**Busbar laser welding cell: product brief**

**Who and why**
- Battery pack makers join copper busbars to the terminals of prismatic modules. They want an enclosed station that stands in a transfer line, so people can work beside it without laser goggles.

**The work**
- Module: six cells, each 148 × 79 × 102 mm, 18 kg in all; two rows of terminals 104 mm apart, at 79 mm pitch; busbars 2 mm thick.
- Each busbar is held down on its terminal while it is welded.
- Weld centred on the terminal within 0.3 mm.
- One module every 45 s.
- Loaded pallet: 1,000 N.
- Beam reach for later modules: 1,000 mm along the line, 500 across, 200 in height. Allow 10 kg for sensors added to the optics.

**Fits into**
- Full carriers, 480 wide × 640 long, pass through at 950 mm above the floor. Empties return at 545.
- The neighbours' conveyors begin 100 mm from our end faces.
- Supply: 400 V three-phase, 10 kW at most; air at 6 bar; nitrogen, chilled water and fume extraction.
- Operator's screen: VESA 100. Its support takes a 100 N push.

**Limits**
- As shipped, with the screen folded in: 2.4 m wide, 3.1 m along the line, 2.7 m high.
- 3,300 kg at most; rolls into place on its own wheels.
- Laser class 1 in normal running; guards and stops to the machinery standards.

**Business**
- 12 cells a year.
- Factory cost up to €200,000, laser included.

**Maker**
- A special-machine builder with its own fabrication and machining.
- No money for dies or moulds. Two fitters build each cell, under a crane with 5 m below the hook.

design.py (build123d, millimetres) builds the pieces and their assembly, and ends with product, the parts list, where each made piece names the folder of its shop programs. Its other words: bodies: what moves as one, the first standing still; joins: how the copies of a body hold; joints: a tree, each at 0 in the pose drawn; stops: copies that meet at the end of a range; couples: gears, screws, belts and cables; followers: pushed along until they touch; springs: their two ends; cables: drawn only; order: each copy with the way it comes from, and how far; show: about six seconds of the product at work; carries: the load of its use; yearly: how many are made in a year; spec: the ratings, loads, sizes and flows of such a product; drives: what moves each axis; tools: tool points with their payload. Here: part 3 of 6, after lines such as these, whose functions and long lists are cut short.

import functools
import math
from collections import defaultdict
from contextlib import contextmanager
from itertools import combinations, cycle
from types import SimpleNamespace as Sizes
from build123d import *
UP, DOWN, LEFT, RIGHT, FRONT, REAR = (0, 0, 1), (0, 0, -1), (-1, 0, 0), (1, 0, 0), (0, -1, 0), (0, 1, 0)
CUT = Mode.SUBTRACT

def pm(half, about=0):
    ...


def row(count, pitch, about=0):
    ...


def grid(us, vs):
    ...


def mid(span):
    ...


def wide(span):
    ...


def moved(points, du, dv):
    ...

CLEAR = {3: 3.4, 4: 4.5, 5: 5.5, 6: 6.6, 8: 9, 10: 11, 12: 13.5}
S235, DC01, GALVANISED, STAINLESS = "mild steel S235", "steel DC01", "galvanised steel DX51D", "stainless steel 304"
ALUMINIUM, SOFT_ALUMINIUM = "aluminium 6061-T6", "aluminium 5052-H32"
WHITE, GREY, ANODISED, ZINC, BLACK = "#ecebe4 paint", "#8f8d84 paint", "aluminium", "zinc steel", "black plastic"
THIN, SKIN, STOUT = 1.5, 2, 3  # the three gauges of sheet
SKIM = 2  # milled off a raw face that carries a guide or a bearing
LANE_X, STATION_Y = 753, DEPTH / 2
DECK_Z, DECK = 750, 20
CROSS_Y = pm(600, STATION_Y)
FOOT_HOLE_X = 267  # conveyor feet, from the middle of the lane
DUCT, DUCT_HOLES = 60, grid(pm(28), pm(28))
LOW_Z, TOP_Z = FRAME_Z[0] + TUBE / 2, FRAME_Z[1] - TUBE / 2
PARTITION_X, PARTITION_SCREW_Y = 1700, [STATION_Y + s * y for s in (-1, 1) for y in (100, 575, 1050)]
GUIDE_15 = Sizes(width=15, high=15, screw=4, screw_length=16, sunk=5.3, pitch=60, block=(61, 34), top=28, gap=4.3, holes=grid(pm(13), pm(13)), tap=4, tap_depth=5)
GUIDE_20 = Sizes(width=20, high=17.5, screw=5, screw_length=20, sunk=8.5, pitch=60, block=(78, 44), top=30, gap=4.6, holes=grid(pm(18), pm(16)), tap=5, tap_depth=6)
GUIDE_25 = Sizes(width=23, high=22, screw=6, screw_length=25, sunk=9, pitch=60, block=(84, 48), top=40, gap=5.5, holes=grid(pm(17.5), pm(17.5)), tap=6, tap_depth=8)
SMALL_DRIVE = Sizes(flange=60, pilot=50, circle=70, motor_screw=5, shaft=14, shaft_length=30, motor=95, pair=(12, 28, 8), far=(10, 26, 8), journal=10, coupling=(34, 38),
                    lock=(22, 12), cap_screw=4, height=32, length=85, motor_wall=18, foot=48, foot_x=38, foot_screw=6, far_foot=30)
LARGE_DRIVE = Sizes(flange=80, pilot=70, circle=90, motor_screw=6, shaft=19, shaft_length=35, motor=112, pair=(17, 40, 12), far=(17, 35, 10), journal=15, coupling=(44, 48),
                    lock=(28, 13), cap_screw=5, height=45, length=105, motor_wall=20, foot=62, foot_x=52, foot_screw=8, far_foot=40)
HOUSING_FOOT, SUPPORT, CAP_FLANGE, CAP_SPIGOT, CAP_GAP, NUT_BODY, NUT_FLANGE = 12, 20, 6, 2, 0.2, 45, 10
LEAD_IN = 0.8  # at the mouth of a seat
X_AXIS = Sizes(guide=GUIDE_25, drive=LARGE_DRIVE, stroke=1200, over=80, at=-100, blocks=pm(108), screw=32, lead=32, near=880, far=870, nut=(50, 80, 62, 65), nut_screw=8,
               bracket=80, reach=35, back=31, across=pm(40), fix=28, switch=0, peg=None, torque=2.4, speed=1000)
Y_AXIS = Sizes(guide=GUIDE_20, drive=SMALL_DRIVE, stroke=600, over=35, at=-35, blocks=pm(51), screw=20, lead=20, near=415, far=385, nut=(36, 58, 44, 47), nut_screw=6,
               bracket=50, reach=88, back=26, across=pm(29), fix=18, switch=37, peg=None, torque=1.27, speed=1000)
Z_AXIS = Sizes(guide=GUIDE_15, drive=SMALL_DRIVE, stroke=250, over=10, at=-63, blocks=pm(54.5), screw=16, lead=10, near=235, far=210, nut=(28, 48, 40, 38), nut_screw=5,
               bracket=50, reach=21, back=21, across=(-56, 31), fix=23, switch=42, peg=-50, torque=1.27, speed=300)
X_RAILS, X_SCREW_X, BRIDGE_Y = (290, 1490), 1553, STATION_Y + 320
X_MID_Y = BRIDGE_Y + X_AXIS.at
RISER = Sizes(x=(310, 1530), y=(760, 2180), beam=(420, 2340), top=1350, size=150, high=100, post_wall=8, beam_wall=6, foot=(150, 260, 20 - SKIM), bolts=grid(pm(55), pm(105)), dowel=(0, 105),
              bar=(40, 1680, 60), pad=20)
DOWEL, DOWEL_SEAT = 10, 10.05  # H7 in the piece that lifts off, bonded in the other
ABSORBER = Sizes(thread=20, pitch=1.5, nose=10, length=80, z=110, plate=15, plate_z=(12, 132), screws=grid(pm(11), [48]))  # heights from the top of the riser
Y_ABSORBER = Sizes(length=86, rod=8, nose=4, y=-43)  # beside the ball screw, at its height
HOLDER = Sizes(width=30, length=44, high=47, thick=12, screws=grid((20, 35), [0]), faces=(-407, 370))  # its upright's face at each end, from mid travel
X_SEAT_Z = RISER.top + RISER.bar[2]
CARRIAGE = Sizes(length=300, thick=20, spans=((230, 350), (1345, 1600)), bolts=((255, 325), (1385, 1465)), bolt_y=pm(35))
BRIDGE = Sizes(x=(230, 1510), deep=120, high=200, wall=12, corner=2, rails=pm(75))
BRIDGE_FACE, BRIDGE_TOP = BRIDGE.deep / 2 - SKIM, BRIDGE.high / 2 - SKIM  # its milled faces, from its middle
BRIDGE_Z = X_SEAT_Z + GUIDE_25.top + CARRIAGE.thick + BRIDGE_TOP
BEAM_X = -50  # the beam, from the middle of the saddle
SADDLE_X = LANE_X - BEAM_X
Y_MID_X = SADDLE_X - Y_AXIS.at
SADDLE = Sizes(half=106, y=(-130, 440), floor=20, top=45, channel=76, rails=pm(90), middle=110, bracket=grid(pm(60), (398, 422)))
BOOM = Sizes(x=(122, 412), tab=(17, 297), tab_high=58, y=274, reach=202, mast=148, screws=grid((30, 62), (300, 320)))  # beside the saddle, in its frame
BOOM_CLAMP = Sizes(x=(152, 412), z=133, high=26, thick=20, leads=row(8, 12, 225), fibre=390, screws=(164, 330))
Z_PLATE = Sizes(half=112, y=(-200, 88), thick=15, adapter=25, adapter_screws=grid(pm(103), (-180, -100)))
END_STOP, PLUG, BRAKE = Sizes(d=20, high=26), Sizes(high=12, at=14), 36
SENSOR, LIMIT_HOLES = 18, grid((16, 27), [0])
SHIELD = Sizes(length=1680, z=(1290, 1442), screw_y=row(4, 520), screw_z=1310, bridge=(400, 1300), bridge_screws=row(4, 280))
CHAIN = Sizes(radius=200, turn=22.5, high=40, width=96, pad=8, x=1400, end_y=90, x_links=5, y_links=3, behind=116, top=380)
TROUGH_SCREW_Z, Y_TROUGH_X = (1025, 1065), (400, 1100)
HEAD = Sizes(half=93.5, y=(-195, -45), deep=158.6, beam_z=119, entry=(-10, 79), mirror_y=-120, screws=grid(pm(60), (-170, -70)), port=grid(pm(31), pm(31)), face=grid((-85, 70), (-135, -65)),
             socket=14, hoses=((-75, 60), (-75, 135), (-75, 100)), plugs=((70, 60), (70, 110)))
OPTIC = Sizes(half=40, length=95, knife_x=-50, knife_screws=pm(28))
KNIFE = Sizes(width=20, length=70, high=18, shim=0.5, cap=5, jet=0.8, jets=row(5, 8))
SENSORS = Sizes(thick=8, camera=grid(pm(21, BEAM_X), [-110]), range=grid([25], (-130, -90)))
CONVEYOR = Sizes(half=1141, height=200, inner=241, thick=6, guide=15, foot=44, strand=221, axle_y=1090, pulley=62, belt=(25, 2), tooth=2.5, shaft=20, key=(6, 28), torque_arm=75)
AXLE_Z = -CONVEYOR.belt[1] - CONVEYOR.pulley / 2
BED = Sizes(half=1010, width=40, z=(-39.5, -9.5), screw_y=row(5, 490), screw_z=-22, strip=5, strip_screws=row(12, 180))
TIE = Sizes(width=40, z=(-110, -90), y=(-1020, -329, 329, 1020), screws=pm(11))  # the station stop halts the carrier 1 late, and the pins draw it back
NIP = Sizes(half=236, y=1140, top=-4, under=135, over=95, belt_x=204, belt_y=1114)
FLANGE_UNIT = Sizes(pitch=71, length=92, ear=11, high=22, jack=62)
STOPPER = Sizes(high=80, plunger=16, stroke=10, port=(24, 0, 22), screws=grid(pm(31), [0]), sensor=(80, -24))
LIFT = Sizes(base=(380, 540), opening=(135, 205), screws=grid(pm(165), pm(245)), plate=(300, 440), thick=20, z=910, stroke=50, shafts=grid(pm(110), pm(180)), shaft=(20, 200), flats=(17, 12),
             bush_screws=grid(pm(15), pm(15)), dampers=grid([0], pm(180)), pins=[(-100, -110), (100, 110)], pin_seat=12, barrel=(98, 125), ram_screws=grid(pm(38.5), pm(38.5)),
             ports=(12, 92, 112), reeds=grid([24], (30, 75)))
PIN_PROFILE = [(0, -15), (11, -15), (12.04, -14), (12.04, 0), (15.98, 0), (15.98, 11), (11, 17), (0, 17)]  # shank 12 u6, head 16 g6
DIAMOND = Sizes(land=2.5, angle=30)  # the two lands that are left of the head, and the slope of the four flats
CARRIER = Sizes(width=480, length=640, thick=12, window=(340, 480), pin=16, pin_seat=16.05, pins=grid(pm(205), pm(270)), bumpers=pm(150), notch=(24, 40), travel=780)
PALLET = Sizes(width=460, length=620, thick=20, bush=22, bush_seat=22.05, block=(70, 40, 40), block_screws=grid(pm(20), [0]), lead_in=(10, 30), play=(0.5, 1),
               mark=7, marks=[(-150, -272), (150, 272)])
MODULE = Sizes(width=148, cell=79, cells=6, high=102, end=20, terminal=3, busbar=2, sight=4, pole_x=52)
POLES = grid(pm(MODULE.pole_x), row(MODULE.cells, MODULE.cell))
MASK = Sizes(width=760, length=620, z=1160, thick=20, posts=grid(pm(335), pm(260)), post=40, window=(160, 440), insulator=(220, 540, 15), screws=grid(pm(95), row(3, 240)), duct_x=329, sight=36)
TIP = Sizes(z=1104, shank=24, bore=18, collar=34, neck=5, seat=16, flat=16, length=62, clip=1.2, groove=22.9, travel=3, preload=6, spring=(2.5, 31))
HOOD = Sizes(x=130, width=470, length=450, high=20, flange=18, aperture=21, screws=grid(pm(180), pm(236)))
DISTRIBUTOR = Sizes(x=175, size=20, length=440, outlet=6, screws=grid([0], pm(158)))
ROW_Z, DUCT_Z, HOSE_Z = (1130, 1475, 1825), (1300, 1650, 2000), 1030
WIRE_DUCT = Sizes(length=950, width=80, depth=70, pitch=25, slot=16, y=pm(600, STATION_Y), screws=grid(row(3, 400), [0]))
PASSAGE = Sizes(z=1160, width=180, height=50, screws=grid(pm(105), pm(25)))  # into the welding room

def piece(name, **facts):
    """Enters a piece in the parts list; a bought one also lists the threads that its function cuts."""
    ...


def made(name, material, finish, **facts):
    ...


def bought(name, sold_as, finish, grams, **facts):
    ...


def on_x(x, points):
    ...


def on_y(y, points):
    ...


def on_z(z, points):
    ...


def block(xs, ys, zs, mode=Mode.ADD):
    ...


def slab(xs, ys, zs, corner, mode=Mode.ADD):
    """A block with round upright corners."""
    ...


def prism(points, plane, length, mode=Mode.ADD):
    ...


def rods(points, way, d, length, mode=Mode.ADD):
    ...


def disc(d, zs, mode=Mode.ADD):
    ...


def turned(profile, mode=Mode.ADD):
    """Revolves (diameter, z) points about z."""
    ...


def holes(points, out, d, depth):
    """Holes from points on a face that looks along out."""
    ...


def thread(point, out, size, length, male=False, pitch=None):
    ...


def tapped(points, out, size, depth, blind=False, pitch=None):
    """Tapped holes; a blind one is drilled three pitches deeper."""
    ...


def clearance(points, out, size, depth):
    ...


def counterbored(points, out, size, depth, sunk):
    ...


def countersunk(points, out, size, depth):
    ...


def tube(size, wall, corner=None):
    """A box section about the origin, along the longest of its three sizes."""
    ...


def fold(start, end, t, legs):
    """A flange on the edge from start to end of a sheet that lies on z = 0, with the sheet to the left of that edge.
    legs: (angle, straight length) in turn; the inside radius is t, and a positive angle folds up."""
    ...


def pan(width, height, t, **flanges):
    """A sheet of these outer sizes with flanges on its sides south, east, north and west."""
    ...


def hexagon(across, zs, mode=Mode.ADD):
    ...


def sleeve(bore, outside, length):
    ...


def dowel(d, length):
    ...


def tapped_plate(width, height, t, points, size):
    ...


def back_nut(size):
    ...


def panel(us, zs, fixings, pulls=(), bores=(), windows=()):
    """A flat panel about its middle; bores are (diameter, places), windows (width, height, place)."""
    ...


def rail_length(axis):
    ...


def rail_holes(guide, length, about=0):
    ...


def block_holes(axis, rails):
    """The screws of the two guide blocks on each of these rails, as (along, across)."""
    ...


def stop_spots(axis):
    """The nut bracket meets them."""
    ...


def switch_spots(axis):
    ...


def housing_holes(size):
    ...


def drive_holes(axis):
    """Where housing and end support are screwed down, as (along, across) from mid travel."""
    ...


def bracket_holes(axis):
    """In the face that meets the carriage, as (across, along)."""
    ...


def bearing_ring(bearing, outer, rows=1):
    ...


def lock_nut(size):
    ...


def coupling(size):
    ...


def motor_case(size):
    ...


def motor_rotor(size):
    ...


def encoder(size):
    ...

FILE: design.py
@piece("Small end inner ring", bought="BEARING 6000")
def make_small_end_inner_ring():
    return bearing_ring(SMALL_DRIVE.far, False)


@bought("Small lock nut", "self-locking bearing nut M12 x 1", "blackened steel", 20)
def make_small_lock_nut():
    return lock_nut(SMALL_DRIVE)


@bought("Small coupling", "clamp disc coupling 34, bores 10 and 14", ANODISED, 85)
def make_small_coupling():
    return coupling(SMALL_DRIVE)


@bought("Small motor", "AC servo motor 400 W 3000 rpm 200 V with absolute encoder", "#2b2d30 paint", 850)
def make_small_motor():
    return motor_case(SMALL_DRIVE)


@bought("Small rotor", "AC servo motor 400 W 3000 rpm 200 V with absolute encoder", "steel", 300)
def make_small_rotor():
    return motor_rotor(SMALL_DRIVE)


@bought("Small encoder", "AC servo motor 400 W 3000 rpm 200 V with absolute encoder", "#b3261e plastic", 100)
def make_small_encoder():
    return encoder(SMALL_DRIVE)


@bought("Z brake", "AC servo motor 400 W 3000 rpm 200 V with absolute encoder", "#2b2d30 paint", 500)
def make_z_brake():  # spring-applied, 24 V, 1.3 N m
    with BuildPart() as brake:
        disc(SMALL_DRIVE.flange - 1, (0, BRAKE))
        block(pm(7), (0, SMALL_DRIVE.flange / 2 + PLUG.high), pm(7, PLUG.at))
    return brake.part


@bought("End stop", "urethane stop 20 x 26 with steel sleeve", "#d9a441 plastic", 18, material="PA6")
def make_end_stop():
    with BuildPart() as buffer:
        disc(END_STOP.d, (0, END_STOP.high))
        counterbored([(0, 0, END_STOP.high)], UP, 6, END_STOP.high, 12)
    return buffer.part


@bought("X absorber", "hydraulic shock absorber M20 x 1.5, stroke 30, 45 J, with stop collar", "blackened steel", 210)
def make_x_absorber():  # two at each end take the gantry's 77 J at full speed; drawn as one piece, pressed in
    with BuildPart() as absorber:
        turned([(0, -ABSORBER.length), (ABSORBER.thread, -ABSORBER.length), (ABSORBER.thread, 0), (26, 0), (26, 6), (18, 6), (18, ABSORBER.nose), (0, ABSORBER.nose)])
        thread((0, 0, 0), UP, ABSORBER.thread, ABSORBER.length, male=True, pitch=ABSORBER.pitch)
    return absorber.part


@bought("Y absorber", "hydraulic shock absorber M20 x 1.5, stroke 30, 45 J, threaded body with built-in stop", "blackened steel", 190)
def make_y_absorber():  # one at each end takes the saddle at full speed; drawn as one piece, pressed in
    with BuildPart() as absorber:
        disc(Y_ABSORBER.rod, (-Y_ABSORBER.nose, 0))
        disc(ABSORBER.thread, (-Y_ABSORBER.nose - Y_ABSORBER.length, -Y_ABSORBER.nose))
        thread((0, 0, -Y_ABSORBER.nose), UP, ABSORBER.thread, Y_ABSORBER.length, male=True, pitch=ABSORBER.pitch)
    return absorber.part


@made("Absorber holder", ALUMINIUM, ANODISED)
def make_absorber_holder():  # x = 0 is the face toward the Y nut bracket
    t, across = HOLDER.thick, pm(HOLDER.width / 2)
    with BuildPart() as holder:
        block((0, HOLDER.length), across, (0, t))
        block((0, t), across, (0, HOLDER.high))
        tapped([(0, 0, Y_AXIS.drive.height)], LEFT, ABSORBER.thread, t, pitch=ABSORBER.pitch)
        clearance(on_z(t, HOLDER.screws), UP, 8, t)
    return holder.part


@bought("Absorber nut", "lock nut M20 x 1.5", "blackened steel", 12)
def make_absorber_nut():
    return back_nut(ABSORBER.thread)


@made("Absorber plate", S235, ZINC)
def make_absorber_plate():  # y = 0 is the top of the riser
    t = ABSORBER.plate
    with BuildPart() as plate:
        slab(pm(RISER.bar[0] / 2), ABSORBER.plate_z, (0, t), 4)
        holes([(0, ABSORBER.z, t)], UP, ABSORBER.thread + 0.5, t)
        clearance(on_z(t, ABSORBER.screws), UP, 8, t)
    return plate.part


def block_sensor():
    with BuildPart() as switch:
        block(pm(SENSOR / 2), pm(SENSOR / 2), (0, 32))
        block((0, 33), pm(SENSOR / 2), (0, 5))
        clearance(on_z(5, LIMIT_HOLES), UP, 4, 5)
    return switch.part


@bought("Proximity switch", "inductive switch 18 x 18, factor 1 (full range on aluminium), range 5, 24 V 10 mA", "#e07b1a plastic", 25, material="PBT-GF30")
def make_proximity_switch():  # it senses the aluminium nut bracket, on X at its top and on Y and Z at its side
    return block_sensor()


@bought("Pallet sensor", "photoelectric sensor 18 x 18, range 100, 24 V 20 mA", "#1f4e8c plastic", 25, material="PBT-GF30")
def make_pallet_sensor():
    return block_sensor()


# ---------------------------------------------------------------- risers, bridge, saddle and Z plate

RISER_POST_Z = DECK_Z + RISER.foot[2], RISER.top - RISER.high


@made("Riser foot", S235, GREY)
def make_riser_foot():  # its sole is milled after welding, with the rail seat
    width, length, t = RISER.foot
    with BuildPart() as foot:
        slab(pm(width / 2), pm(length / 2), (0, t), 8)
        clearance(on_z(t, RISER.bolts), UP, 12, t)
        holes([(*RISER.dowel, t)], UP, DOWEL, t)
        holes([(0, 0, t)], UP, 40, t)
    return foot.part


@piece("Riser dowel", bought="ISO2338 10x35")
def make_riser_dowel():  # reamed and set when the rails are aligned
    return dowel(DOWEL, 35)


@made("Riser post", S235, GREY)
def make_riser_post():
    with BuildPart() as post:
        tube((RISER.size, RISER.size, wide(RISER_POST_Z)), RISER.post_wall)
        tapped([(-RISER.size / 2, 0, z - mid(RISER_POST_Z)) for z in TROUGH_SCREW_Z], LEFT, 6, RISER.post_wall)
    return post.part


@made("Riser beam", S235, GREY)
def make_riser_beam():
    y = X_MID_Y - mid(RISER.beam)
    with BuildPart() as beam:
        tube((RISER.size, wide(RISER.beam), RISER.high), RISER.beam_wall)
        for out in (LEFT, RIGHT):
            tapped([(out[0] * RISER.size / 2, y + dy, SHIELD.screw_z - RISER.top + RISER.high / 2) for dy in SHIELD.screw_y], out, 5, RISER.beam_wall)
        tapped([(X_SCREW_X - RISER.x[1], y - s, RISER.high / 2) for s, _ in switch_spots(X_AXIS)], UP, 4, RISER.beam_wall)
    return beam.part


@made("Rail seat", S235, GREY)
def make_rail_seat():  # milled after welding and stress relief; the rail lies against its shoulder
    width, length, high = RISER.bar
    with BuildPart() as bar:
        block(pm(length / 2), pm(width / 2), (0, high))
        block(pm(length / 2), (GUIDE_25.width / 2, width / 2), (high, high + 4))
        tapped(on_z(high, grid(rail_holes(GUIDE_25, rail_length(X_AXIS)), [0])), UP, 6, 15, blind=True)
        for out in (LEFT, RIGHT):
            tapped(on_x(out[0] * length / 2, ABSORBER.screws), out, 8, 17, blind=True)
    return bar.part


@made("Housing pad", S235, GREY)
def make_housing_pad():  # both pads are milled after welding, with the rail seat
    return tapped_plate(LARGE_DRIVE.length, 2 * LARGE_DRIVE.foot + 6, RISER.pad, moved(housing_holes(LARGE_DRIVE), -LARGE_DRIVE.length / 2, 0), 8)


@made("Support pad", S235, GREY)
def make_support_pad():
    return tapped_plate(SUPPORT + 10, 2 * LARGE_DRIVE.far_foot + 26, RISER.pad, grid([0], pm(LARGE_DRIVE.far_foot)), 8)


@made("X shield", GALVANISED, ZINC)
def make_x_shield():
    return panel(pm(SHIELD.length / 2), SHIELD.z, grid(SHIELD.screw_y, [SHIELD.screw_z]))


def carriage_holes(k):
    """Block screws, bridge bolts and dowels of a carriage plate, as (x, y from the bridge)."""
    return [(x, s) for s, x in block_holes(X_AXIS, [X_RAILS[k]])], grid(CARRIAGE.bolts[k], CARRIAGE.bolt_y), grid(CARRIAGE.bolts[k], [0])


X_NUT_SCREWS = [(X_SCREW_X + u, -s) for u, s in bracket_holes(X_AXIS)]


def carriage_plate(k):
    xs, t = CARRIAGE.spans[k], CARRIAGE.thick
    own = lambda z, points: on_z(z, moved(points, -mid(xs), 0))
    blocks, bolts, dowels = carriage_holes(k)
    with BuildPart() as plate:
        slab(pm(wide(xs) / 2), pm(CARRIAGE.length / 2), (0, t), 8)
        counterbored(own(t, blocks + (X_NUT_SCREWS + X_CHAIN_SCREWS) * k), UP, 6, t, 7)
        counterbored(own(0, bolts), DOWN, 8, t, 9)
        holes(own(t, dowels), UP, DOWEL, t)
    return plate.part


@made("Idle carriage", ALUMINIUM, ANODISED)
def make_idle_carriage():
    return carriage_plate(0)


@made("Driven carriage", ALUMINIUM, ANODISED)
def make_driven_carriage():
    return carriage_plate(1)


@piece("Bridge dowel", bought="ISO2338 10x24")
def make_bridge_dowel():
    return dowel(DOWEL, 24)


Y_SHIELD_SCREWS = grid([mid(SHIELD.bridge) + x for x in SHIELD.bridge_screws], [-38])
Y_TROUGH_SCREWS = grid(row(3, 300, mid(Y_TROUGH_X)), [-30])
HOLDER_SCREWS = [(face + math.copysign(u, face), Y_ABSORBER.y) for face in HOLDER.faces for u, _ in HOLDER.screws]


@made("Bridge", ALUMINIUM, ANODISED)
def make_bridge():  # top, bottom and both rail seats are milled; the upper rail lies against its shoulder
    t, y, z = BRIDGE.wall - SKIM, BRIDGE_FACE, BRIDGE_TOP
    own, from_middle = lambda points: moved(points, -mid(BRIDGE.x), 0), lambda points: moved(points, Y_MID_X - mid(BRIDGE.x), 0)
    length, shoulder = pm(wide(BRIDGE.x) / 2), BRIDGE.rails[1] - GUIDE_20.width / 2
    with BuildPart() as beam:
        tube((wide(BRIDGE.x), BRIDGE.deep, BRIDGE.high), BRIDGE.wall, BRIDGE.corner)
        block(length, pm(BRIDGE.deep), pm(z), Mode.INTERSECT)
        for zs in ((shoulder, z), (-z, 1 - shoulder)):
            block(length, (-BRIDGE.deep / 2, -y), zs, CUT)
        tapped(on_y(-y, from_middle(grid(rail_holes(GUIDE_20, rail_length(Y_AXIS)), BRIDGE.rails))), FRONT, 5, t)
        tapped(on_z(z, from_middle(drive_holes(Y_AXIS))), UP, 6, t)
        tapped(on_z(z, from_middle(HOLDER_SCREWS)), UP, 8, t)
        tapped(on_z(z, from_middle(switch_spots(Y_AXIS))), UP, 4, t)
        for k in (0, 1):
            _, bolts, dowels = carriage_holes(k)
            tapped(on_z(-z, own(bolts)), DOWN, 8, t)
            holes(on_z(-z, own(dowels)), DOWN, DOWEL_SEAT, t)
        tapped(on_z(-z, own(Y_SHIELD_SCREWS)), DOWN, 5, t)
        tapped(on_y(BRIDGE.deep / 2, own(Y_TROUGH_SCREWS)), REAR, 6, BRIDGE.wall)
    return beam.part


Y_SHIELD_Y = 4 - BRIDGE_FACE - GUIDE_20.top, -22


@made("Y shield", GALVANISED, ZINC)
def make_y_shield():
    return panel(SHIELD.bridge, Y_SHIELD_Y, Y_SHIELD_SCREWS)


Y_NUT_SCREWS = [(s, BRIDGE_TOP + SMALL_DRIVE.height + u) for u, s in bracket_holes(Y_AXIS)]
Z_SHIELD_SCREWS = grid(SADDLE.rails, [12])


def upright(points):
    """Places along the Z axis, as (x, y) on the saddle."""
    return [(-v, SADDLE.middle + s) for s, v in points]

@made("Saddle", ALUMINIUM, ANODISED)
def make_saddle():  # y = 0 is the middle of the bridge
    t = SADDLE.floor
    with BuildPart() as saddle:
        block(pm(SADDLE.half), SADDLE.y, (0, SADDLE.top))
        block(pm(SADDLE.channel), SADDLE.y, (t, SADDLE.top), CUT)
        counterbored(on_z(t, block_holes(Y_AXIS, BRIDGE.rails)), UP, 5, t, 9)
        counterbored(on_z(t, Y_NUT_SCREWS), UP, 6, t, 7)
        tapped(on_z(SADDLE.top, upright(grid(rail_holes(GUIDE_15, rail_length(Z_AXIS)), SADDLE.rails))), UP, 4, 10, blind=True)
        tapped(on_z(t, upright(drive_holes(Z_AXIS) + stop_spots(Z_AXIS)) + SADDLE.bracket + BOOM.screws), UP, 6, t)
        tapped(on_z(t, upright(switch_spots(Z_AXIS))), UP, 4, 10, blind=True)
        tapped(on_y(SADDLE.y[0], Z_SHIELD_SCREWS), FRONT, 5, 11, blind=True)
    return saddle.part


Z_SHIELD_Z = 0, SADDLE.top + GUIDE_15.top - 3


@made("Z shield", GALVANISED, ZINC)
def make_z_shield():
    return panel(pm(SADDLE.half), Z_SHIELD_Z, Z_SHIELD_SCREWS)


Z_BLOCK_SCREWS = [(v, s) for s, v in block_holes(Z_AXIS, SADDLE.rails)]


@made("Z plate", ALUMINIUM, ANODISED)
def make_z_plate():  # y = 0 is the middle of its guide blocks
    t = Z_PLATE.thick
    with BuildPart() as plate:
        slab(pm(Z_PLATE.half), Z_PLATE.y, (0, t), 6)
        counterbored(on_z(t, Z_BLOCK_SCREWS), UP, 4, t, 7)
        counterbored(on_z(t, bracket_holes(Z_AXIS)), UP, 6, t, 7)
        tapped(on_z(t, Z_PLATE.adapter_screws), UP, 6, t)
    return plate.part


@made("Head adapter", ALUMINIUM, ANODISED)
def make_head_adapter():
    t = Z_PLATE.adapter
    with BuildPart() as adapter:
        slab(pm(Z_PLATE.half), pm(80, mid(HEAD.y)), (0, t), 6)
        counterbored(on_z(t, Z_PLATE.adapter_screws), UP, 6, t, 7)
        counterbored(on_z(0, HEAD.screws), DOWN, 6, t, 7)
    return adapter.part


CHAIN_PITCH = 2 * CHAIN.radius * math.tan(math.radians(CHAIN.turn / 2))
CHAIN_SCREWS, CHAIN_HEIGHT = grid([CHAIN_PITCH / 2], pm(22)), 2 * CHAIN.radius + CHAIN.high + CHAIN.pad
X_CHAIN_SCREWS = [(CHAIN.x + v, CHAIN.end_y + u) for u, v in CHAIN_SCREWS]
X_CHAIN_Z, Y_CHAIN_Z = X_SEAT_Z + GUIDE_25.top - CHAIN_HEIGHT, BRIDGE_Z + CHAIN.top - CHAIN_HEIGHT
X_TROUGH_WIDTH, Y_TROUGH_WIDTH = 2 * (RISER.x[1] - RISER.size / 2 - CHAIN.x), 2 * (CHAIN.behind - BRIDGE.deep / 2)
CHAIN_NAME = "drag chain 32 x 80, R200, with steel end brackets and strain relief"


def chain_link():
    """From its outer eye at the origin to its inner one along x."""
    p, h, half = CHAIN_PITCH, CHAIN.high / 2, CHAIN.width / 2
    with BuildPart() as link_:
        for s in (-1, 1):
            rods([(0, s * half, 0)], (0, -s, 0), 2 * h, 4)
            block((0, p - h - 1), (s * half, s * (half - 4)), pm(h))
            rods([(p, s * (half - 4), 0)], (0, -s, 0), 2 * h, 4)
            block((h + 1, p), (s * (half - 4), s * (half - 8)), pm(h))
            block(pm(12, p / 2), pm(half - 4), (s * h, s * (h - 4)))
    return link_.part


def drag_chain(straight):
    """Its fixed end lies on z = 0 and its loop toward -x. The links are drawn as one piece"""
    at, spots = Pos(CHAIN_PITCH, 0, CHAIN.high / 2) * Rot(Z=180), []
    for turn in [0] * straight + [CHAIN.turn] * round(180 / CHAIN.turn) + [0] * straight:
        spots.append(at)
        at = at * Pos(X=CHAIN_PITCH) * Rot(Y=-turn)
    with BuildPart() as chain:
        one = chain_link()
        with Locations(*spots):
            add(one)
        block(pm(12, CHAIN_PITCH / 2), pm(CHAIN.width / 2 - 8), (0, CHAIN.pad))
        tapped(on_z(0, CHAIN_SCREWS), DOWN, 6, CHAIN.pad)
    return chain.part


@bought("X drag chain", CHAIN_NAME, BLACK, 1460, material="PA6")
def make_x_drag_chain():
    return drag_chain(CHAIN.x_links)


@bought("Y drag chain", CHAIN_NAME, BLACK, 1160, material="PA6")
def make_y_drag_chain():
    return drag_chain(CHAIN.y_links)


@bought("Chain end", CHAIN_NAME, BLACK, 100, material="PA6")
def make_chain_end():
    top = CHAIN.high / 2 + CHAIN.pad
    with BuildPart() as end:
        add(chain_link())
        block(pm(12, CHAIN_PITCH / 2), pm(CHAIN.width / 2 - 8), (CHAIN.high / 2, top))
        tapped(on_z(top, CHAIN_SCREWS), UP, 6, CHAIN.pad + 4)
    return end.part


def trough(length, width, tall, fixings, chain_screws):
    """A tray for a drag chain, screwed on by its tall side toward -y."""
    with BuildPart() as tray:
        pan(length, width, STOUT, south=[(90, tall - 2 * STOUT)], north=[(90, 24)])
        clearance(on_y(-width / 2, fixings), FRONT, 6, STOUT)
        clearance(on_z(STOUT, chain_screws), UP, 6, STOUT)
    return tray.part


@made("X trough", GALVANISED, ZINC)
def make_x_trough():
    fixings = grid(pm(wide(RISER.y) / 2), [z - X_CHAIN_Z + STOUT for z in TROUGH_SCREW_Z])
    return trough(wide(RISER.y) + 120, X_TROUGH_WIDTH, 95, fixings, moved(CHAIN_SCREWS, BRIDGE_Y + CHAIN.end_y - mid(RISER.y), 0))


@made("Y trough", GALVANISED, ZINC)
def make_y_trough():
    fixings = moved(Y_TROUGH_SCREWS, -mid(Y_TROUGH_X), BRIDGE_Z - Y_CHAIN_Z + STOUT)
    return trough(wide(Y_TROUGH_X), Y_TROUGH_WIDTH, 60, fixings, moved(CHAIN_SCREWS, SADDLE_X - CHAIN_PITCH / 2 - mid(Y_TROUGH_X), 0))


CHAIN_ARM = CHAIN.behind + BRIDGE_FACE + GUIDE_20.top  # from the saddle's back to the middle of the Y chain


@made("Chain bracket", GALVANISED, ZINC)
def make_chain_bracket():  # y = 0 is the saddle's back
    with BuildPart() as bracket:
        block(pm(75), (2 * STOUT, CHAIN_ARM + 45), (0, STOUT))
        fold((-75, 2 * STOUT), (75, 2 * STOUT), STOUT, [(90, 50)])
        clearance(on_y(0, moved(SADDLE.bracket, 0, -CHAIN.top)), FRONT, 6, STOUT)
        clearance(on_z(STOUT, moved(CHAIN_SCREWS, -CHAIN_PITCH / 2, CHAIN_ARM)), UP, 6, STOUT)
    return bracket.part


@made("Cable boom", SOFT_ALUMINIUM, ANODISED)
def make_cable_boom():  # carries the fibre and the head's leads to the foot of their arch; y = 0 is the saddle's back
    t, (left, right), front = STOUT, BOOM.x, STOUT - BOOM.reach
    with BuildPart() as boom:
        block(BOOM.x, (front, -t), (0, t))
        fold((left, front), (right, front), t, [(90, BOOM.mast - 2 * t)])
        fold((BOOM.tab[1], -t), (left, -t), t, [(90, BOOM.tab_high - 2 * t)])
        block((BOOM.tab[0], left), (0, t), (4 * t, BOOM.tab_high))
        clearance(on_y(t, moved(BOOM.screws, 0, -BOOM.y)), REAR, 6, t)
        clearance(on_y(-BOOM.reach, grid(BOOM_CLAMP.screws, [BOOM_CLAMP.z])), REAR, 5, t)
    return boom.part


@bought("Lead clamp", "split strain relief block for nine leads of 5 to 8", BLACK, 130, material="PA6")
def make_lead_clamp():  # its halves and inserts are drawn as one piece
    high = BOOM_CLAMP.high
    with BuildPart() as clamp:
        block(BOOM_CLAMP.x, (0, BOOM_CLAMP.thick), pm(high / 2))
        holes(on_z(high / 2, grid([*BOOM_CLAMP.leads, BOOM_CLAMP.fibre], [BOOM_CLAMP.thick / 2])), UP, 8.5, high)
        tapped(on_y(0, grid(BOOM_CLAMP.screws, [0])), FRONT, 5, 12)
    return clamp.part


# ---------------------------------------------------------------- optics

HEAD_NAME = "scan head with two galvanometer servo motors, 30 V 7 A, aperture 20.8"
GALVOS = [Plane((BEAM_X, HEAD.mirror_y, HEAD.entry[1]), x_dir=(1, 0, -1), z_dir=REAR).location, Plane((BEAM_X, HEAD.mirror_y, HEAD.beam_z), x_dir=(0, 1, -1), z_dir=RIGHT).location]


@bought("Scan head", HEAD_NAME, "#c9ccd1 paint", 6700, material="aluminium")
def make_scan_head():
    (x, z), y, (low, top) = HEAD.entry, HEAD.mirror_y, HEAD.y
    with BuildPart() as head:
        block(pm(HEAD.half), HEAD.y, (0, HEAD.deep))
        fillet(head.edges().filter_by(Axis.Y), 4)
        block((25, HEAD.half), (low, low + 45), (HEAD.deep - 50, HEAD.deep), CUT)
        block((BEAM_X - 22, x + 16), pm(20, y), (z - 22, HEAD.beam_z + 22), CUT)  # the mirrors' room
        prism([(x - 16, y - 20), (x + 16, y - 20), (x + 16, y + 16), (x - 16, y - 16)], Plane.XY.offset(z - 22), 38)  # the fixed mirror
        holes([(x, top, z)], REAR, 22, top - y - 20)
        holes([(BEAM_X, low, HEAD.beam_z)], FRONT, 26, y - 20 - low)
        rods([(BEAM_X, y + 20, z)], REAR, 28, 45, CUT)
        rods([(BEAM_X + 20, y, HEAD.beam_z)], RIGHT, 28, 45, CUT)
        rods(on_y(top, HEAD.hoses), REAR, 14, HEAD.socket)  # water in and out, purge air
        rods(on_y(top, HEAD.plugs), REAR, 20, HEAD.socket)  # supply and data
        tapped(on_z(0, HEAD.screws), DOWN, 6, 14)
        tapped(on_z(HEAD.deep, HEAD.face), UP, 5, 10)
        tapped(on_y(top, moved(HEAD.port, x, z)), REAR, 5, 9)
        tapped(on_y(low, moved(HEAD.port, BEAM_X, HEAD.beam_z)), FRONT, 5, 9)
    return head.part


@bought("Galvanometer", HEAD_NAME, "#2b2d30 paint", 170, material="steel")
def make_galvanometer():
    with BuildPart() as motor:
        disc(28, (20, 65))
        disc(6.06, (20, 60), CUT)
        disc(12.5, (28, 52), CUT)
    return motor.part


@bought("Scan mirror", HEAD_NAME, "chrome", 40, material="steel")
def make_scan_mirror():
    with BuildPart() as mirror_:
        prism([(-15, -7), (-9, -13), (9, -13), (15, -7), (15, 8), (6, 16), (-6, 16), (-15, 8)], Plane.XZ.offset(-1.5), 3)
        disc(6, (14, 59))
        disc(12, (28.1, 51.9))
    return mirror_.part


@bought("Collimator", "fibre collimator f 100 with QBH socket, cooled through its flange", "#2b2d30 paint", 1800, material="aluminium")
def make_collimator():
    with BuildPart() as collimator:
        slab(pm(40), pm(40), (0, 10), 4)
        slab(pm(26), pm(26), (10, 70), 8)
        turned([(0, 70), (50, 70), (50, 120), (56, 120), (56, 140), (42, 190), (30, 190), (30, 230), (18, 260), (0, 260)])
        disc(22, (0, 180), CUT)
        clearance(on_z(10, HEAD.port), UP, 5, 10)
    return collimator.part


OPTIC_NAME = "focusing optic f 245 with cover glass drawer"


@bought("Focusing optic", OPTIC_NAME, "#2b2d30 paint", 1100, material="aluminium")
def make_focusing_optic():  # z points along the beam
    with BuildPart() as optic:
        slab(pm(OPTIC.half), pm(OPTIC.half), (0, 10), 4)
        slab(pm(26), pm(26), (10, OPTIC.length), 8)
        block((OPTIC.knife_x - 10, -20), pm(KNIFE.length / 2), (OPTIC.length - 10, OPTIC.length))
        disc(30, (0, OPTIC.length), CUT)
        disc(38, (64, 72), CUT)
        block((-20, 26), pm(20), (76, 83), CUT)
        clearance(on_z(10, HEAD.port), UP, 5, 10)
        tapped(on_z(OPTIC.length, grid([OPTIC.knife_x], OPTIC.knife_screws)), UP, 4, 10)
    return optic.part


@bought("Focusing lens", OPTIC_NAME, "clear", 20, material="glass")
def make_focusing_lens():
    with BuildPart() as lens:
        disc(38, (64, 72))
    return lens.part


@bought("Glass drawer", OPTIC_NAME, "#b3261e paint", 30, material="aluminium")
def make_glass_drawer():
    with BuildPart() as drawer:
        block((-20, 36), pm(20), (76, 83))
        disc(30, (76, 83), CUT)
        disc(34, (78, 80), CUT)
    return drawer.part


@bought("Cover glass", OPTIC_NAME, "clear", 4, material="glass")
def make_cover_glass():  # fused silica
    with BuildPart() as glass:
        disc(34, (78, 80))
    return glass.part


KNIFE_HOLES, KNIFE_INLET = grid([0], OPTIC.knife_screws), (-KNIFE.width / 2, 0, 10)


def knife_layer(t):
    block(pm(KNIFE.width / 2), pm(KNIFE.length / 2), (0, t))
    clearance(on_z(t, KNIFE_HOLES), UP, 4, t)


@made("Air knife body", ALUMINIUM, ANODISED)
def make_air_knife_body():
    with BuildPart() as body:
        knife_layer(KNIFE.high)
        slab(pm(5), pm(21), (4, KNIFE.high), 3.5, CUT)
        tapped([KNIFE_INLET], LEFT, 5, KNIFE.width / 2 - 5)
    return body.part


@made("Air knife shim", STAINLESS, "stainless steel")
def make_air_knife_shim():  # its slots are the jets, 2 mm2 in all behind an inlet of 4.9 mm2
    with BuildPart() as shim:
        knife_layer(KNIFE.shim)
        for y in KNIFE.jets:
            block((0, KNIFE.width / 2), pm(KNIFE.jet / 2, y), (0, KNIFE.shim), CUT)
    return shim.part


@made("Air knife cap", ALUMINIUM, ANODISED)
def make_air_knife_cap():
    with BuildPart() as cap:
        knife_layer(KNIFE.cap)
    return cap.part


@bought("Air fitting", "push-in fitting M5 for 6 mm tube", "nickel", 6, material="brass")
def make_air_fitting():
    with BuildPart() as fitting:
        turned([(2.5, -4), (5, -4), (5, 0), (10, 0), (10, 14), (6, 14), (6, 5), (2.5, 5)])
        thread((0, 0, 0), UP, 5, 4, male=True)
    return fitting.part


@made("Sensor plate", ALUMINIUM, ANODISED)
def make_sensor_plate():
    t = SENSORS.thick
    with BuildPart() as plate:
        slab((-HEAD.half, 82), (-148, -52), (0, t), 5)
        clearance(on_z(t, HEAD.face), UP, 5, t)
        tapped(on_z(t, SENSORS.camera + SENSORS.range), UP, 4, t)
    return plate.part


CAMERA_NAME, CAMERA_Z = "camera 5 MP with lens and ring light, 24 V 10 W", 34


@bought("Camera", CAMERA_NAME, BLACK, 350, material="aluminium")
def make_camera():
    with BuildPart() as camera:
        block(pm(27), pm(12), (0, 5))
        block(pm(14.5), (-25, 25), (5, CAMERA_Z + 14.5))
        rods([(0, -25, CAMERA_Z)], FRONT, 32, 115)
        clearance(on_z(5, moved(SENSORS.camera, -BEAM_X, -SENSORS.camera[0][1])), UP, 4, 5)
    return camera.part


@bought("Ring light", CAMERA_NAME, "white plastic", 150, material="PC")
def make_ring_light():
    return sleeve(32, 74, 18)


@bought("Height sensor", "coaxial laser distance sensor, spot 0.2, 24 V 4 W", "#1f4e8c paint", 300, material="aluminium")
def make_height_sensor():  # it looks straight down the bore of a tip, as the camera does
    with BuildPart() as sensor:
        slab(pm(20), (-50, 35), (0, 25), 3)
        rods([(0, -50, 12.5)], FRONT, 22, 40)
        clearance(on_z(25, grid([0], pm(20))), UP, 4, 25)
    return sensor.part


# ---------------------------------------------------------------- conveyors

SIDE_OUT = CONVEYOR.inner + CONVEYOR.thick
BEARING_SCREWS = [(y + dy, AXLE_Z) for y in pm(CONVEYOR.axle_y) for dy in pm(FLANGE_UNIT.pitch / 2)]
JACK_Y, JACK_SCREWS = CONVEYOR.axle_y - FLANGE_UNIT.jack, pm(12, AXLE_Z)
BED_SCREWS = grid(BED.screw_y, [BED.screw_z])  # above the way in of the jack screws
TIE_SCREWS = [(y + dy, mid(TIE.z)) for y in TIE.y for dy in TIE.screws]


@made("Conveyor side", S235, GREY)
def make_conveyor_side():
    """x runs along the lane and z = 0 is the face toward the pallet, which its top edge guides."""
    t, half, low = CONVEYOR.thick, CONVEYOR.half, -CONVEYOR.height
    with BuildPart() as side:
        block(pm(half), (low + 2 * t, CONVEYOR.guide), (0, t))
        fold((-half, low + 2 * t), (half, low + 2 * t), t, [(90, CONVEYOR.foot - 2 * t)])
        for x in (-800, 0, 800):
            slab(pm(130, x), (-160, -75), (0, t), 20, CUT)
        holes(on_z(t, grid(pm(CONVEYOR.axle_y), [AXLE_Z])), UP, 30, t)
        tapped(on_z(t, BEARING_SCREWS + grid(pm(CONVEYOR.axle_y), [AXLE_Z - CONVEYOR.torque_arm])), UP, 6, t)
        tapped(on_z(t, grid(pm(JACK_Y), JACK_SCREWS)), UP, 5, t)
        clearance(on_z(t, BED_SCREWS + TIE_SCREWS), UP, 6, t)
        clearance(on_y(low, grid(pm(wide(CROSS_Y) / 2), [FOOT_HOLE_X - CONVEYOR.inner])), FRONT, 8, t)
    return side.part


@made("Belt bed", ALUMINIUM, ANODISED)
def make_belt_bed():
    with BuildPart() as bed:
        block(pm(BED.width / 2), pm(BED.half), BED.z)
        tapped(on_x(BED.width / 2, BED_SCREWS), RIGHT, 6, 14, blind=True)
        tapped(on_z(BED.z[1], grid([0], BED.strip_screws)), UP, 4, 10, blind=True)
    return bed.part


@made("Wear strip", "acetal (POM)", "white plastic")
def make_wear_strip():
    with BuildPart() as strip:
        block(pm(15), pm(BED.half), (0, BED.strip))
        countersunk(on_z(BED.strip, grid([0], BED.strip_screws)), UP, 4, BED.strip)
    return strip.part


@made("Conveyor tie", ALUMINIUM, ANODISED)
def make_conveyor_tie():
    with BuildPart() as tie:
        block(pm(CONVEYOR.inner), pm(TIE.width / 2), TIE.z)
        for out in (LEFT, RIGHT):
            tapped(on_x(out[0] * CONVEYOR.inner, grid(TIE.screws, [mid(TIE.z)])), out, 6, 14, blind=True)
        tapped(on_z(TIE.z[1], STOPPER.screws), UP, 6, wide(TIE.z))
        tapped(on_z(TIE.z[1], moved([(v, u) for u, v in LIMIT_HOLES], *STOPPER.sensor)), UP, 4, 10, blind=True)
    return tie.part


NIP_Z = TIE.z[0] - SKIN, NIP.top


@made("Nip guard", GALVANISED, ZINC)
def make_nip_guard():
    """Goes round a cross shaft and its pulleys; z = 0 is the end of the lane, and the belts come up through its notches."""
    high = wide(NIP_Z) / 2
    with BuildPart() as guard:
        pan(2 * NIP.half, 2 * high, SKIN, south=[(90, NIP.under - 2 * SKIN)], north=[(90, NIP.over - 2 * SKIN)])
        for s in (-1, 1):
            block((s * NIP.belt_x, s * NIP.half), (0, high), (NIP.y - NIP.belt_y, NIP.over), CUT)
        clearance([(x, -high, NIP.y - TIE.y[3]) for x, _ in STOPPER.screws], FRONT, 6, SKIN)
    return guard.part


SHAFT_END, GEARBOX_X = SIDE_OUT + FLANGE_UNIT.high + 3, SIDE_OUT + FLANGE_UNIT.high + 5
DRIVE_KEY_X = GEARBOX_X + 32


def cross_shaft(end, keys):
    """Keyways to DIN 6885, 3.5 deep."""
    width, length = CONVEYOR.key
    with BuildPart() as shaft:
        rods([(-SHAFT_END, 0, 0)], RIGHT, CONVEYOR.shaft, SHAFT_END + end)
        chamfer(shaft.edges().filter_by(GeomType.CIRCLE), LEAD_IN)
        with BuildSketch(Plane.XY.offset(CONVEYOR.shaft / 2 - 3.5)):
            with Locations(*grid(keys, [0])):
                SlotOverall(length, width)
        extrude(amount=4, mode=CUT)
    return shaft.part


@made("Drive shaft", "steel C45", "steel")
def make_drive_shaft():
    return cross_shaft(GEARBOX_X + 62, [*pm(CONVEYOR.strand), DRIVE_KEY_X])


@made("Idler shaft", "steel C45", "steel")
def make_idler_shaft():
    return cross_shaft(SHAFT_END, pm(CONVEYOR.strand))


@bought("Key", "parallel key DIN 6885 A 6 x 6 x 28", "steel", 7)
def make_key():
    with BuildPart() as key:
        with BuildSketch(Plane.XY.offset(CONVEYOR.shaft / 2 - 3.5)):
            SlotOverall(CONVEYOR.key[1], CONVEYOR.key[0])
        extrude(amount=6)
    return key.part


def keyed_bore(xs):
    rods([(xs[0], 0, 0)], RIGHT, CONVEYOR.shaft + 0.02, wide(xs), CUT)
    block(xs, pm(CONVEYOR.key[0] / 2 + 0.01), (0, CONVEYOR.shaft / 2 + 2.8), CUT)


@bought("Pulley", "toothed pulley T10, 20 teeth, 25 wide, bore 20 with keyway", ANODISED, 230, material="aluminium")
def make_pulley():
    """Its hub lies toward -x."""
    with BuildPart() as pulley:
        rods([(-13, 0, 0)], RIGHT, CONVEYOR.pulley, 26)
        with Locations(*(Rot(X=a) * Pos(Z=CONVEYOR.pulley / 2) for a in row(20, 18))):
            Box(26, 4.5, 5, mode=CUT)
        rods(on_x(-14.5, [(0, 0)]) + on_x(13, [(0, 0)]), RIGHT, CONVEYOR.pulley + 3, 1.5)
        rods([(-28, 0, 0)], RIGHT, 42, 13.5)
        keyed_bore((-28, 14.5))
        tapped([(-21, 0, -21)], DOWN, 6, 11.5)
    return pulley.part


@bought("Belt", "toothed accumulating belt 25 T10, 4560 long, nylon fabric on back and teeth (friction 0.25), with pin lock joint", "#c4501b rubber", 520, material="TPU", flexible=True)
def make_belt():  # T10, with its teeth on the wear strip; they are drawn as one land along each run
    width, t = CONVEYOR.belt
    with BuildPart() as belt:
        with BuildSketch(Plane.YZ):
            SlotCenterToCenter(2 * CONVEYOR.axle_y, CONVEYOR.pulley + 2 * t)
            SlotCenterToCenter(2 * CONVEYOR.axle_y, CONVEYOR.pulley, mode=CUT)
            with Locations(*grid([0], pm((CONVEYOR.pulley - CONVEYOR.tooth) / 2))):
                Rectangle(2 * CONVEYOR.axle_y - CONVEYOR.pulley, CONVEYOR.tooth)
        extrude(amount=width / 2, both=True)
    return belt.part


UNIT_NAME = "sealed flange ball bearing unit, bore 20, with set screws and take-up slots"


@bought("Bearing unit", UNIT_NAME, ZINC, 130, material="zinc")
def make_bearing_unit():
    half = FLANGE_UNIT.length / 2
    with BuildPart() as unit:
        prism([(-half, -9), (-12, -26), (12, -26), (half, -9), (half, 9), (12, 26), (-12, 26), (-half, 9)], Plane.XY, FLANGE_UNIT.ear)
        disc(52, (0, FLANGE_UNIT.high - 4))
        disc(28.1, (0, FLANGE_UNIT.high), CUT)
        with BuildSketch():
            with Locations(*grid(pm(FLANGE_UNIT.pitch / 2), [0])):
                SlotOverall(12, CLEAR[6])
        extrude(amount=FLANGE_UNIT.ear, mode=CUT)
    return unit.part


@bought("Bearing insert", UNIT_NAME, "steel", 60)
def make_bearing_insert():
    return sleeve(CONVEYOR.shaft, 28, FLANGE_UNIT.high)


@made("Jack block", S235, ZINC)
def make_jack_block():  # tensions the belts
    with BuildPart() as jack:
        block(pm(8), pm(19), (0, 12))
        clearance(on_z(12, grid([0], [z - AXLE_Z for z in JACK_SCREWS])), UP, 5, 12)
        tapped([(-8, 0, 6)], LEFT, 6, 16)
    return jack.part


GEARMOTOR_NAME = "worm gear motor 200 W 400 V, 30:1, hollow shaft 20, with torque arm"
GEARMOTOR_BOX = 48, -120, 30  # the top of its terminal box


@bought("Gearmotor", GEARMOTOR_NAME, "#2f5d8a paint", 5200, material="aluminium")
def make_gearmotor():  # x = 0 is the face toward the conveyor
    with BuildPart() as motor:
        block((0, 62), pm(42), (-58, 40))
        rods([(48, -42, -30)], FRONT, 60, 25)
        rods([(48, -67, -30)], FRONT, 90, 150)
        block(pm(20, GEARMOTOR_BOX[0]), pm(30, GEARMOTOR_BOX[1]), (10, GEARMOTOR_BOX[2]))
        block((0, 7), pm(14), (-CONVEYOR.torque_arm - 12, -58))
        rods([(0, 0, -CONVEYOR.torque_arm)], LEFT, 20, GEARBOX_X - SIDE_OUT)
        rods([(0, 0, 0)], RIGHT, 32.1, 62, CUT)
        rods([(19.9, 0, 0)], RIGHT, 60.2, 22.2, CUT)
        clearance([(7, 0, -CONVEYOR.torque_arm)], RIGHT, 6, 40)
    return motor.part


@bought("Gearmotor output", GEARMOTOR_NAME, "steel", 550)
def make_gearmotor_output():
    with BuildPart() as output:
        rods([(0, 0, 0)], RIGHT, 32, 62)
        rods([(20, 0, 0)], RIGHT, 60, 22)  # worm wheel
        keyed_bore((0, 62))
    return output.part


STOPPER_NAME = "damped pallet stopper for 150 kg, air cylinder 20 x 10, 6 bar"


@bought("Stopper", STOPPER_NAME, ANODISED, 370, material="aluminium")
def make_stopper():
    with BuildPart() as body:
        block(pm(39), pm(20), (0, 8))
        slab(pm(22), pm(20), (8, STOPPER.high), 4)
        disc(22, (30, 40 + STOPPER.stroke), CUT)
        disc(STOPPER.plunger + 0.1, (40, STOPPER.high), CUT)
        rods([(0, 0, STOPPER.port[2])], RIGHT, 9, STOPPER.port[0])
        clearance(on_z(8, STOPPER.screws), UP, 6, 8)
    return body.part


@bought("Stopper plunger", STOPPER_NAME, "steel", 90)
def make_stopper_plunger():  # lowered, 2 under the belts
    top = -TIE.z[1] - 2
    with BuildPart() as plunger:
        turned([(0, 30), (21.9, 30), (21.9, 40), (STOPPER.plunger, 40), (STOPPER.plunger, top - 1), (STOPPER.plunger - 2, top), (0, top)])
    return plunger.part


# ---------------------------------------------------------------- lift, pallet and mask

@made("Lift base", S235, ZINC)
def make_lift_base():
    t = LIFT.thick
    with BuildPart() as base:
        slab(pm(LIFT.base[0] / 2), pm(LIFT.base[1] / 2), (0, t), 10)
        clearance(on_z(t, LIFT.screws), UP, 10, t)
        holes(on_z(t, LIFT.shafts), UP, LIFT.shaft[0] + 3, t)
        tapped(on_z(t, [p for x, y in LIFT.shafts for p in moved(LIFT.bush_screws, x, y)]), UP, 5, 12, blind=True)
        tapped(on_z(t, LIFT.ram_screws), UP, 10, t)
        tapped(on_z(t, LIFT.dampers), UP, 12, t)
    return base.part


@made("Lift plate", S235, ZINC)
def make_lift_plate():
    t = LIFT.thick
    with BuildPart() as plate:
        slab(pm(LIFT.plate[0] / 2), pm(LIFT.plate[1] / 2), (0, t), 15)
        countersunk(on_z(t, LIFT.shafts + [(0, 0)]), UP, 10, t)
        holes(on_z(t, LIFT.pins), UP, LIFT.pin_seat, t)  # H7
    return plate.part


@made("Lift shaft", "hardened shaft steel", "chrome")
def make_lift_shaft():
    (d, length), (across, high) = LIFT.shaft, LIFT.flats
    with BuildPart() as shaft:
        disc(d, (-length, 0))
        chamfer(shaft.edges().filter_by(GeomType.CIRCLE).sort_by(Axis.Z)[0], 2 * LEAD_IN)
        for s in (-1, 1):  # for a spanner
            block(pm(d / 2), (s * across / 2, s * d), (-high, 0), CUT)
        tapped([(0, 0, 0)], UP, 10, 20, blind=True)
    return shaft.part


@bought("Ball bushing", "flanged linear ball bushing LMK20L", "steel", 260)
def make_ball_bushing():
    with BuildPart() as bushing:
        slab(pm(21), pm(21), (0, 8), 4)
        disc(32, (8, 80))
        disc(LIFT.shaft[0] + 0.04, (0, 80), CUT)
        clearance(on_z(8, LIFT.bush_screws), UP, 5, 8)
    return bushing.part


LIFT_NAME, LIFT_GAP = "compact air cylinder 80 x 50 with rod lock and two reed switches, 6 bar", LIFT.z - DECK_Z - LIFT.thick


@bought("Lift cylinder", LIFT_NAME, ANODISED, 2300, material="aluminium")
def make_lift_cylinder():
    size, high = LIFT.barrel
    with BuildPart() as barrel:
        slab(pm(size / 2), pm(size / 2), (0, high), 8)
        disc(80, (15, 35 + LIFT.stroke), CUT)
        disc(25.1, (15, high), CUT)
        rods(on_x(size / 2, grid([0], LIFT.ports)), RIGHT, 16, 18)
        for y, z in LIFT.reeds:
            block((size / 2, size / 2 + 5), pm(3, y), pm(11, z))
        counterbored(on_z(high, LIFT.ram_screws), UP, 10, high, 11)
    return barrel.part


@bought("Lift piston", LIFT_NAME, "chrome", 700, material="steel")
def make_lift_piston():
    with BuildPart() as piston:
        turned([(0, 15), (79.9, 15), (79.9, 35), (25, 35), (25, LIFT_GAP), (0, LIFT_GAP)])
        tapped([(0, 0, LIFT_GAP)], UP, 10, 22)
    return piston.part


@bought("Shock absorber", "shock absorber 25 x 140 with stud M12", "blackened steel", 300)
def make_shock_absorber():  # drawn as one piece, pressed in
    with BuildPart() as damper:
        turned([(0, -16), (12, -16), (12, 0), (25, 0), (25, LIFT_GAP - 12), (8, LIFT_GAP - 12), (8, LIFT_GAP - 10), (18, LIFT_GAP - 10), (18, LIFT_GAP), (0, LIFT_GAP)])
        hexagon(27, (0, 10))
        thread((0, 0, 0), UP, 12, 16, male=True)
    return damper.part


@made("Round pin", "steel C45", "steel")
def make_round_pin():
    with BuildPart() as pin:
        turned(PIN_PROFILE)
    return pin.part


def diamond_outline():
    """The rhombus whose sides leave a land on each side of the head."""
    radius, half, slope = max(d for d, _ in PIN_PROFILE) / 2, DIAMOND.land / 2, math.tan(math.radians(DIAMOND.angle))
    long = math.sqrt(radius ** 2 - half ** 2) + half / slope
    return [(long, 0), (0, long * slope), (-long, 0), (0, -long * slope)]


@made("Diamond pin", "steel C45", "steel")
def make_diamond_pin():  # relieved down to its shoulder, so that it only keeps the pallet from turning
    head, top = map(max, zip(*PIN_PROFILE))
    with BuildPart() as pin:
        turned(PIN_PROFILE)
        with BuildSketch() as relief:
            Circle(head)
            Polygon(*diamond_outline(), align=None, mode=CUT)
        extrude(relief.sketch, top, mode=CUT)
    return pin.part


@made("Carrier", ALUMINIUM, ANODISED)
def make_carrier():  # rides on the belts
    t = CARRIER.thick
    with BuildPart() as carrier:
        slab(pm(CARRIER.width / 2), pm(CARRIER.length / 2), (0, t), 20)
        slab(pm(CARRIER.window[0] / 2), pm(CARRIER.window[1] / 2), (0, t), 20, CUT)
        slab(pm(CARRIER.notch[0] / 2), pm(CARRIER.notch[1], -CARRIER.length / 2), (0, t), 6, CUT)  # a stop rises here between two queued carriers
        holes(on_z(t, CARRIER.pins), UP, CARRIER.pin_seat, t)
        for out in (FRONT, REAR):
            tapped(on_y(out[1] * CARRIER.length / 2, grid(CARRIER.bumpers, [t / 2])), out, 5, 10, blind=True)
    return carrier.part


@piece("Carrier pin", bought="ISO2338 16x50")
def make_carrier_pin():
    return dowel(CARRIER.pin, 50)


@bought("Carrier bumper", "rubber bumper 11 x 6 with stud M5", "black rubber", 3, material="rubber")
def make_carrier_bumper():
    with BuildPart() as bumper:
        turned([(0, -8), (5, -8), (5, 0), (11, 0), (10, 6), (0, 6)])
        thread((0, 0, 0), UP, 5, 8, male=True)
    return bumper.part


MODULE_HALF = MODULE.cells * MODULE.cell / 2 + MODULE.end
SUPPORT_X, SUPPORT_Y = (half + play + PALLET.block[1] / 2 for half, play in zip((MODULE.width / 2, MODULE_HALF), PALLET.play))
SUPPORTS = [Pos(x, y) * Rot(Z=90) for x, y in grid(pm(SUPPORT_X), pm(180))] + [Pos(0, y) for y in pm(SUPPORT_Y)]
SUPPORT_SCREWS = [tuple((at * Pos(u, v)).position)[:2] for at in SUPPORTS for u, v in PALLET.block_screws]


@made("Pallet", ALUMINIUM, "#4fae8b paint")
def make_pallet():
    t = PALLET.thick
    with BuildPart() as pallet:
        slab(pm(PALLET.width / 2), pm(PALLET.length / 2), (0, t), 20)
        holes(on_z(t, CARRIER.pins), UP, CARRIER.pin + 0.2, t)
        holes(on_z(t, LIFT.pins), UP, PALLET.bush_seat, t)
        tapped(on_z(t, SUPPORT_SCREWS), UP, 8, t)
        holes(on_z(t, PALLET.marks), UP, PALLET.mark, t)  # the camera finds the pallet by them
    return pallet.part


@bought("Pallet bush", "hardened locating bush 16 x 22 x 20", "steel", 28)
def make_pallet_bush():
    return sleeve(16.02, PALLET.bush, PALLET.thick)


@made("Module support", "acetal (POM)", "#d9622b plastic")
def make_module_support():
    (length, width, high), (deep, angle) = PALLET.block, PALLET.lead_in
    back = deep * math.tan(math.radians(angle))
    with BuildPart() as support:
        slab(pm(length / 2), pm(width / 2), (0, high), 4)
        for s in (-1, 1):
            prism([(s * width / 2, high - deep), (s * width / 2, high), (s * (width / 2 - back), high)], Plane.YZ.offset(-length / 2), length, CUT)
        counterbored(on_z(high, PALLET.block_screws), UP, 8, high, 15)
    return support.part


@bought("Battery module", "module of six prismatic cells 148 x 79 x 102, the work", "#24399c paint", 18000, prop=True, material="aluminium")
def make_battery_module():
    with BuildPart() as module:
        block(pm(MODULE.width / 2 - 2), pm(MODULE_HALF - 1), (0, MODULE.high - 3))
        with Locations((0, 0, MODULE.high / 2)), GridLocations(0, MODULE.cell, 1, MODULE.cells):
            Box(MODULE.width, MODULE.cell - 2, MODULE.high)
        for s in (-1, 1):
            block(pm(MODULE.width / 2), (s * (MODULE_HALF - MODULE.end + 1), s * MODULE_HALF), (0, MODULE.high - 2))
        with Locations(*on_z(MODULE.high + MODULE.terminal / 2, POLES)):
            Box(26, 30, MODULE.terminal)
    return module.part


def busbar(poles):
    """The weld runs round a sight hole over each pole."""
    with BuildPart() as bar:
        slab(pm(15), pm(poles[-1] + 17), (0, MODULE.busbar), 4)
        holes(on_z(MODULE.busbar, grid([0], poles)), UP, MODULE.sight, MODULE.busbar)
    return bar.part


@bought("Busbar", "cell link 30 x 113 x 2, the work", "copper", 60, material="copper")
def make_busbar():
    return busbar(pm(MODULE.cell / 2))


@bought("End busbar", "end tab 30 x 34 x 2, the work", "copper", 18, material="copper")
def make_end_busbar():
    return busbar([0])


@made("Mask post", S235, ZINC)
def make_mask_post():
    length = MASK.z - DECK_Z
    with BuildPart() as post:
        disc(MASK.post, (0, length))
        tapped([(0, 0, 0)], DOWN, 12, 24, blind=True)
        tapped([(0, 0, length)], UP, 12, 24, blind=True)
    return post.part


DISTRIBUTOR_SCREWS = [p for x in pm(DISTRIBUTOR.x) for p in moved(DISTRIBUTOR.screws, x, 0)]


@made("Mask frame", ALUMINIUM, ANODISED)
def make_mask_frame():
    t = MASK.thick
    with BuildPart() as mask:
        slab(pm(MASK.width / 2), pm(MASK.length / 2), (0, t), 15)
        slab(pm(MASK.window[0] / 2), pm(MASK.window[1] / 2), (0, t), 12, CUT)
        countersunk(on_z(t, MASK.posts), UP, 12, t)  # the cones centre it on its posts
        holes(on_z(t, PALLET.marks), UP, MASK.sight, t)
        holes([(MASK.duct_x, 0, t)], UP, DUCT + 2, t)
        tapped(on_z(t, MASK.screws), UP, 6, t)
        tapped(on_z(t, moved(DUCT_HOLES, MASK.duct_x, 0) + moved(HOOD.screws, HOOD.x, 0) + DISTRIBUTOR_SCREWS), UP, 5, t)
    return mask.part


@made("Mask insulator", "phenolic laminate", "#8a5a2b plastic")
def make_mask_insulator():  # guides the tips and keeps the cells' poles apart; the hood keeps beam and spatter off it
    width, length, t = MASK.insulator
    with BuildPart() as plate:
        slab(pm(width / 2), pm(length / 2), (0, t), 8)
        holes(on_z(t, POLES), UP, TIP.shank + 0.1, t)
        clearance(on_z(t, MASK.screws), UP, 6, t)
    return plate.part


CLIP_Z, SPRING_LENGTH = MASK.z - TIP.z, MASK.z - MASK.insulator[2] - TIP.z - TIP.seat

TIP_NOSE = [(TIP.shank - 2, 0), (TIP.shank, 3), (TIP.shank, TIP.neck), (TIP.collar, TIP.neck), (TIP.collar, TIP.seat)]
GAS_PORT = TIP.flat, 0, (TIP.neck + TIP.seat) / 2
TIP_SHANK = [(TIP.shank - 1, TIP.length), (TIP.shank, TIP.length - 0.5), (TIP.shank, TIP.seat), (TIP.collar, TIP.seat)]


@made("Clamp tip", "copper", "copper")
def make_clamp_tip():  # the beam passes through it; nitrogen enters over the weld and carries the fume up into the hood
    groove = [(TIP.shank, CLIP_Z), (TIP.groove, CLIP_Z), (TIP.groove, CLIP_Z + 1.3), (TIP.shank, CLIP_Z + 1.3)]  # DIN 471
    with BuildPart() as tip:
        turned([(TIP.bore, 0), *TIP_NOSE, TIP_SHANK[2], *groove, TIP_SHANK[1], TIP_SHANK[0], (TIP.bore, TIP.length)])
        block((TIP.flat, TIP.collar), pm(TIP.collar / 2), (0, TIP.seat), CUT)
        tapped([GAS_PORT], RIGHT, 5, TIP.flat - TIP.bore / 2 + 1)
    return tip.part


@made("Tip spring", "spring steel", "steel")
def make_tip_spring():  # presses with 52 N
    wire, outer = TIP.spring
    return sleeve(outer - 2 * wire, outer, SPRING_LENGTH)


@bought("Circlip", "circlip DIN 471 24 x 1.2", "blackened steel", 2, material="spring steel")
def make_circlip():
    with BuildPart() as clip:
        disc(29.5, (0, TIP.clip))
        disc(TIP.groove, (0, TIP.clip), CUT)
        block((0, 15), pm(1.5), (0, TIP.clip), CUT)
    return clip.part


@made("Fume hood", STAINLESS, "stainless steel")
def make_fume_hood():  # it lies on its flanges over the whole window, stops a stray beam, and draws air in through an aperture over each tip
    t = THIN
    end, side = [(90, HOOD.high - 4 * t), (-90, HOOD.flange)], [(90, HOOD.high - 2 * t)]
    with BuildPart() as hood:
        pan(HOOD.width, HOOD.length, t, south=end, east=side, north=end, west=side)
        holes(on_z(t, moved(POLES, -HOOD.x, 0)), UP, HOOD.aperture, t)
        clearance(on_z(HOOD.high, HOOD.screws), UP, 5, t)
    return hood.part


@bought("Gas distributor", "distributor block with six throttled push-in outlets 6, 10 bar", ANODISED, 380, material="aluminium")
def make_gas_distributor():  # its outlets look toward -x
    half = DISTRIBUTOR.size / 2
    with BuildPart() as bar:
        block(pm(half), pm(DISTRIBUTOR.length / 2), (-DISTRIBUTOR.size, 0))
        rods(on_x(-half, grid(row(MODULE.cells, MODULE.cell), [-half])), LEFT, 10, DISTRIBUTOR.outlet)
        clearance(on_z(0, DISTRIBUTOR.screws), UP, 5, DISTRIBUTOR.size)
    return bar.part


# ---------------------------------------------------------------- controls

def gear_screws(kind):
    return [p for y, z in kind.at for p in moved(kind.screws, y, z)]


DUCT_PLACES = grid(WIRE_DUCT.y, DUCT_Z)
DUCT_SCREWS, PASSAGE_SCREWS = [p for y, z in DUCT_PLACES for p in moved(WIRE_DUCT.screws, y, z)], moved(PASSAGE.screws, STATION_Y, PASSAGE.z)
BACKPLATE_SCREWS = grid(PARTITION_SCREW_Y, (LOW_Z, TOP_Z))


def between(ys, points):
    return [p for p in points if ys[0] < p[0] < ys[1]]
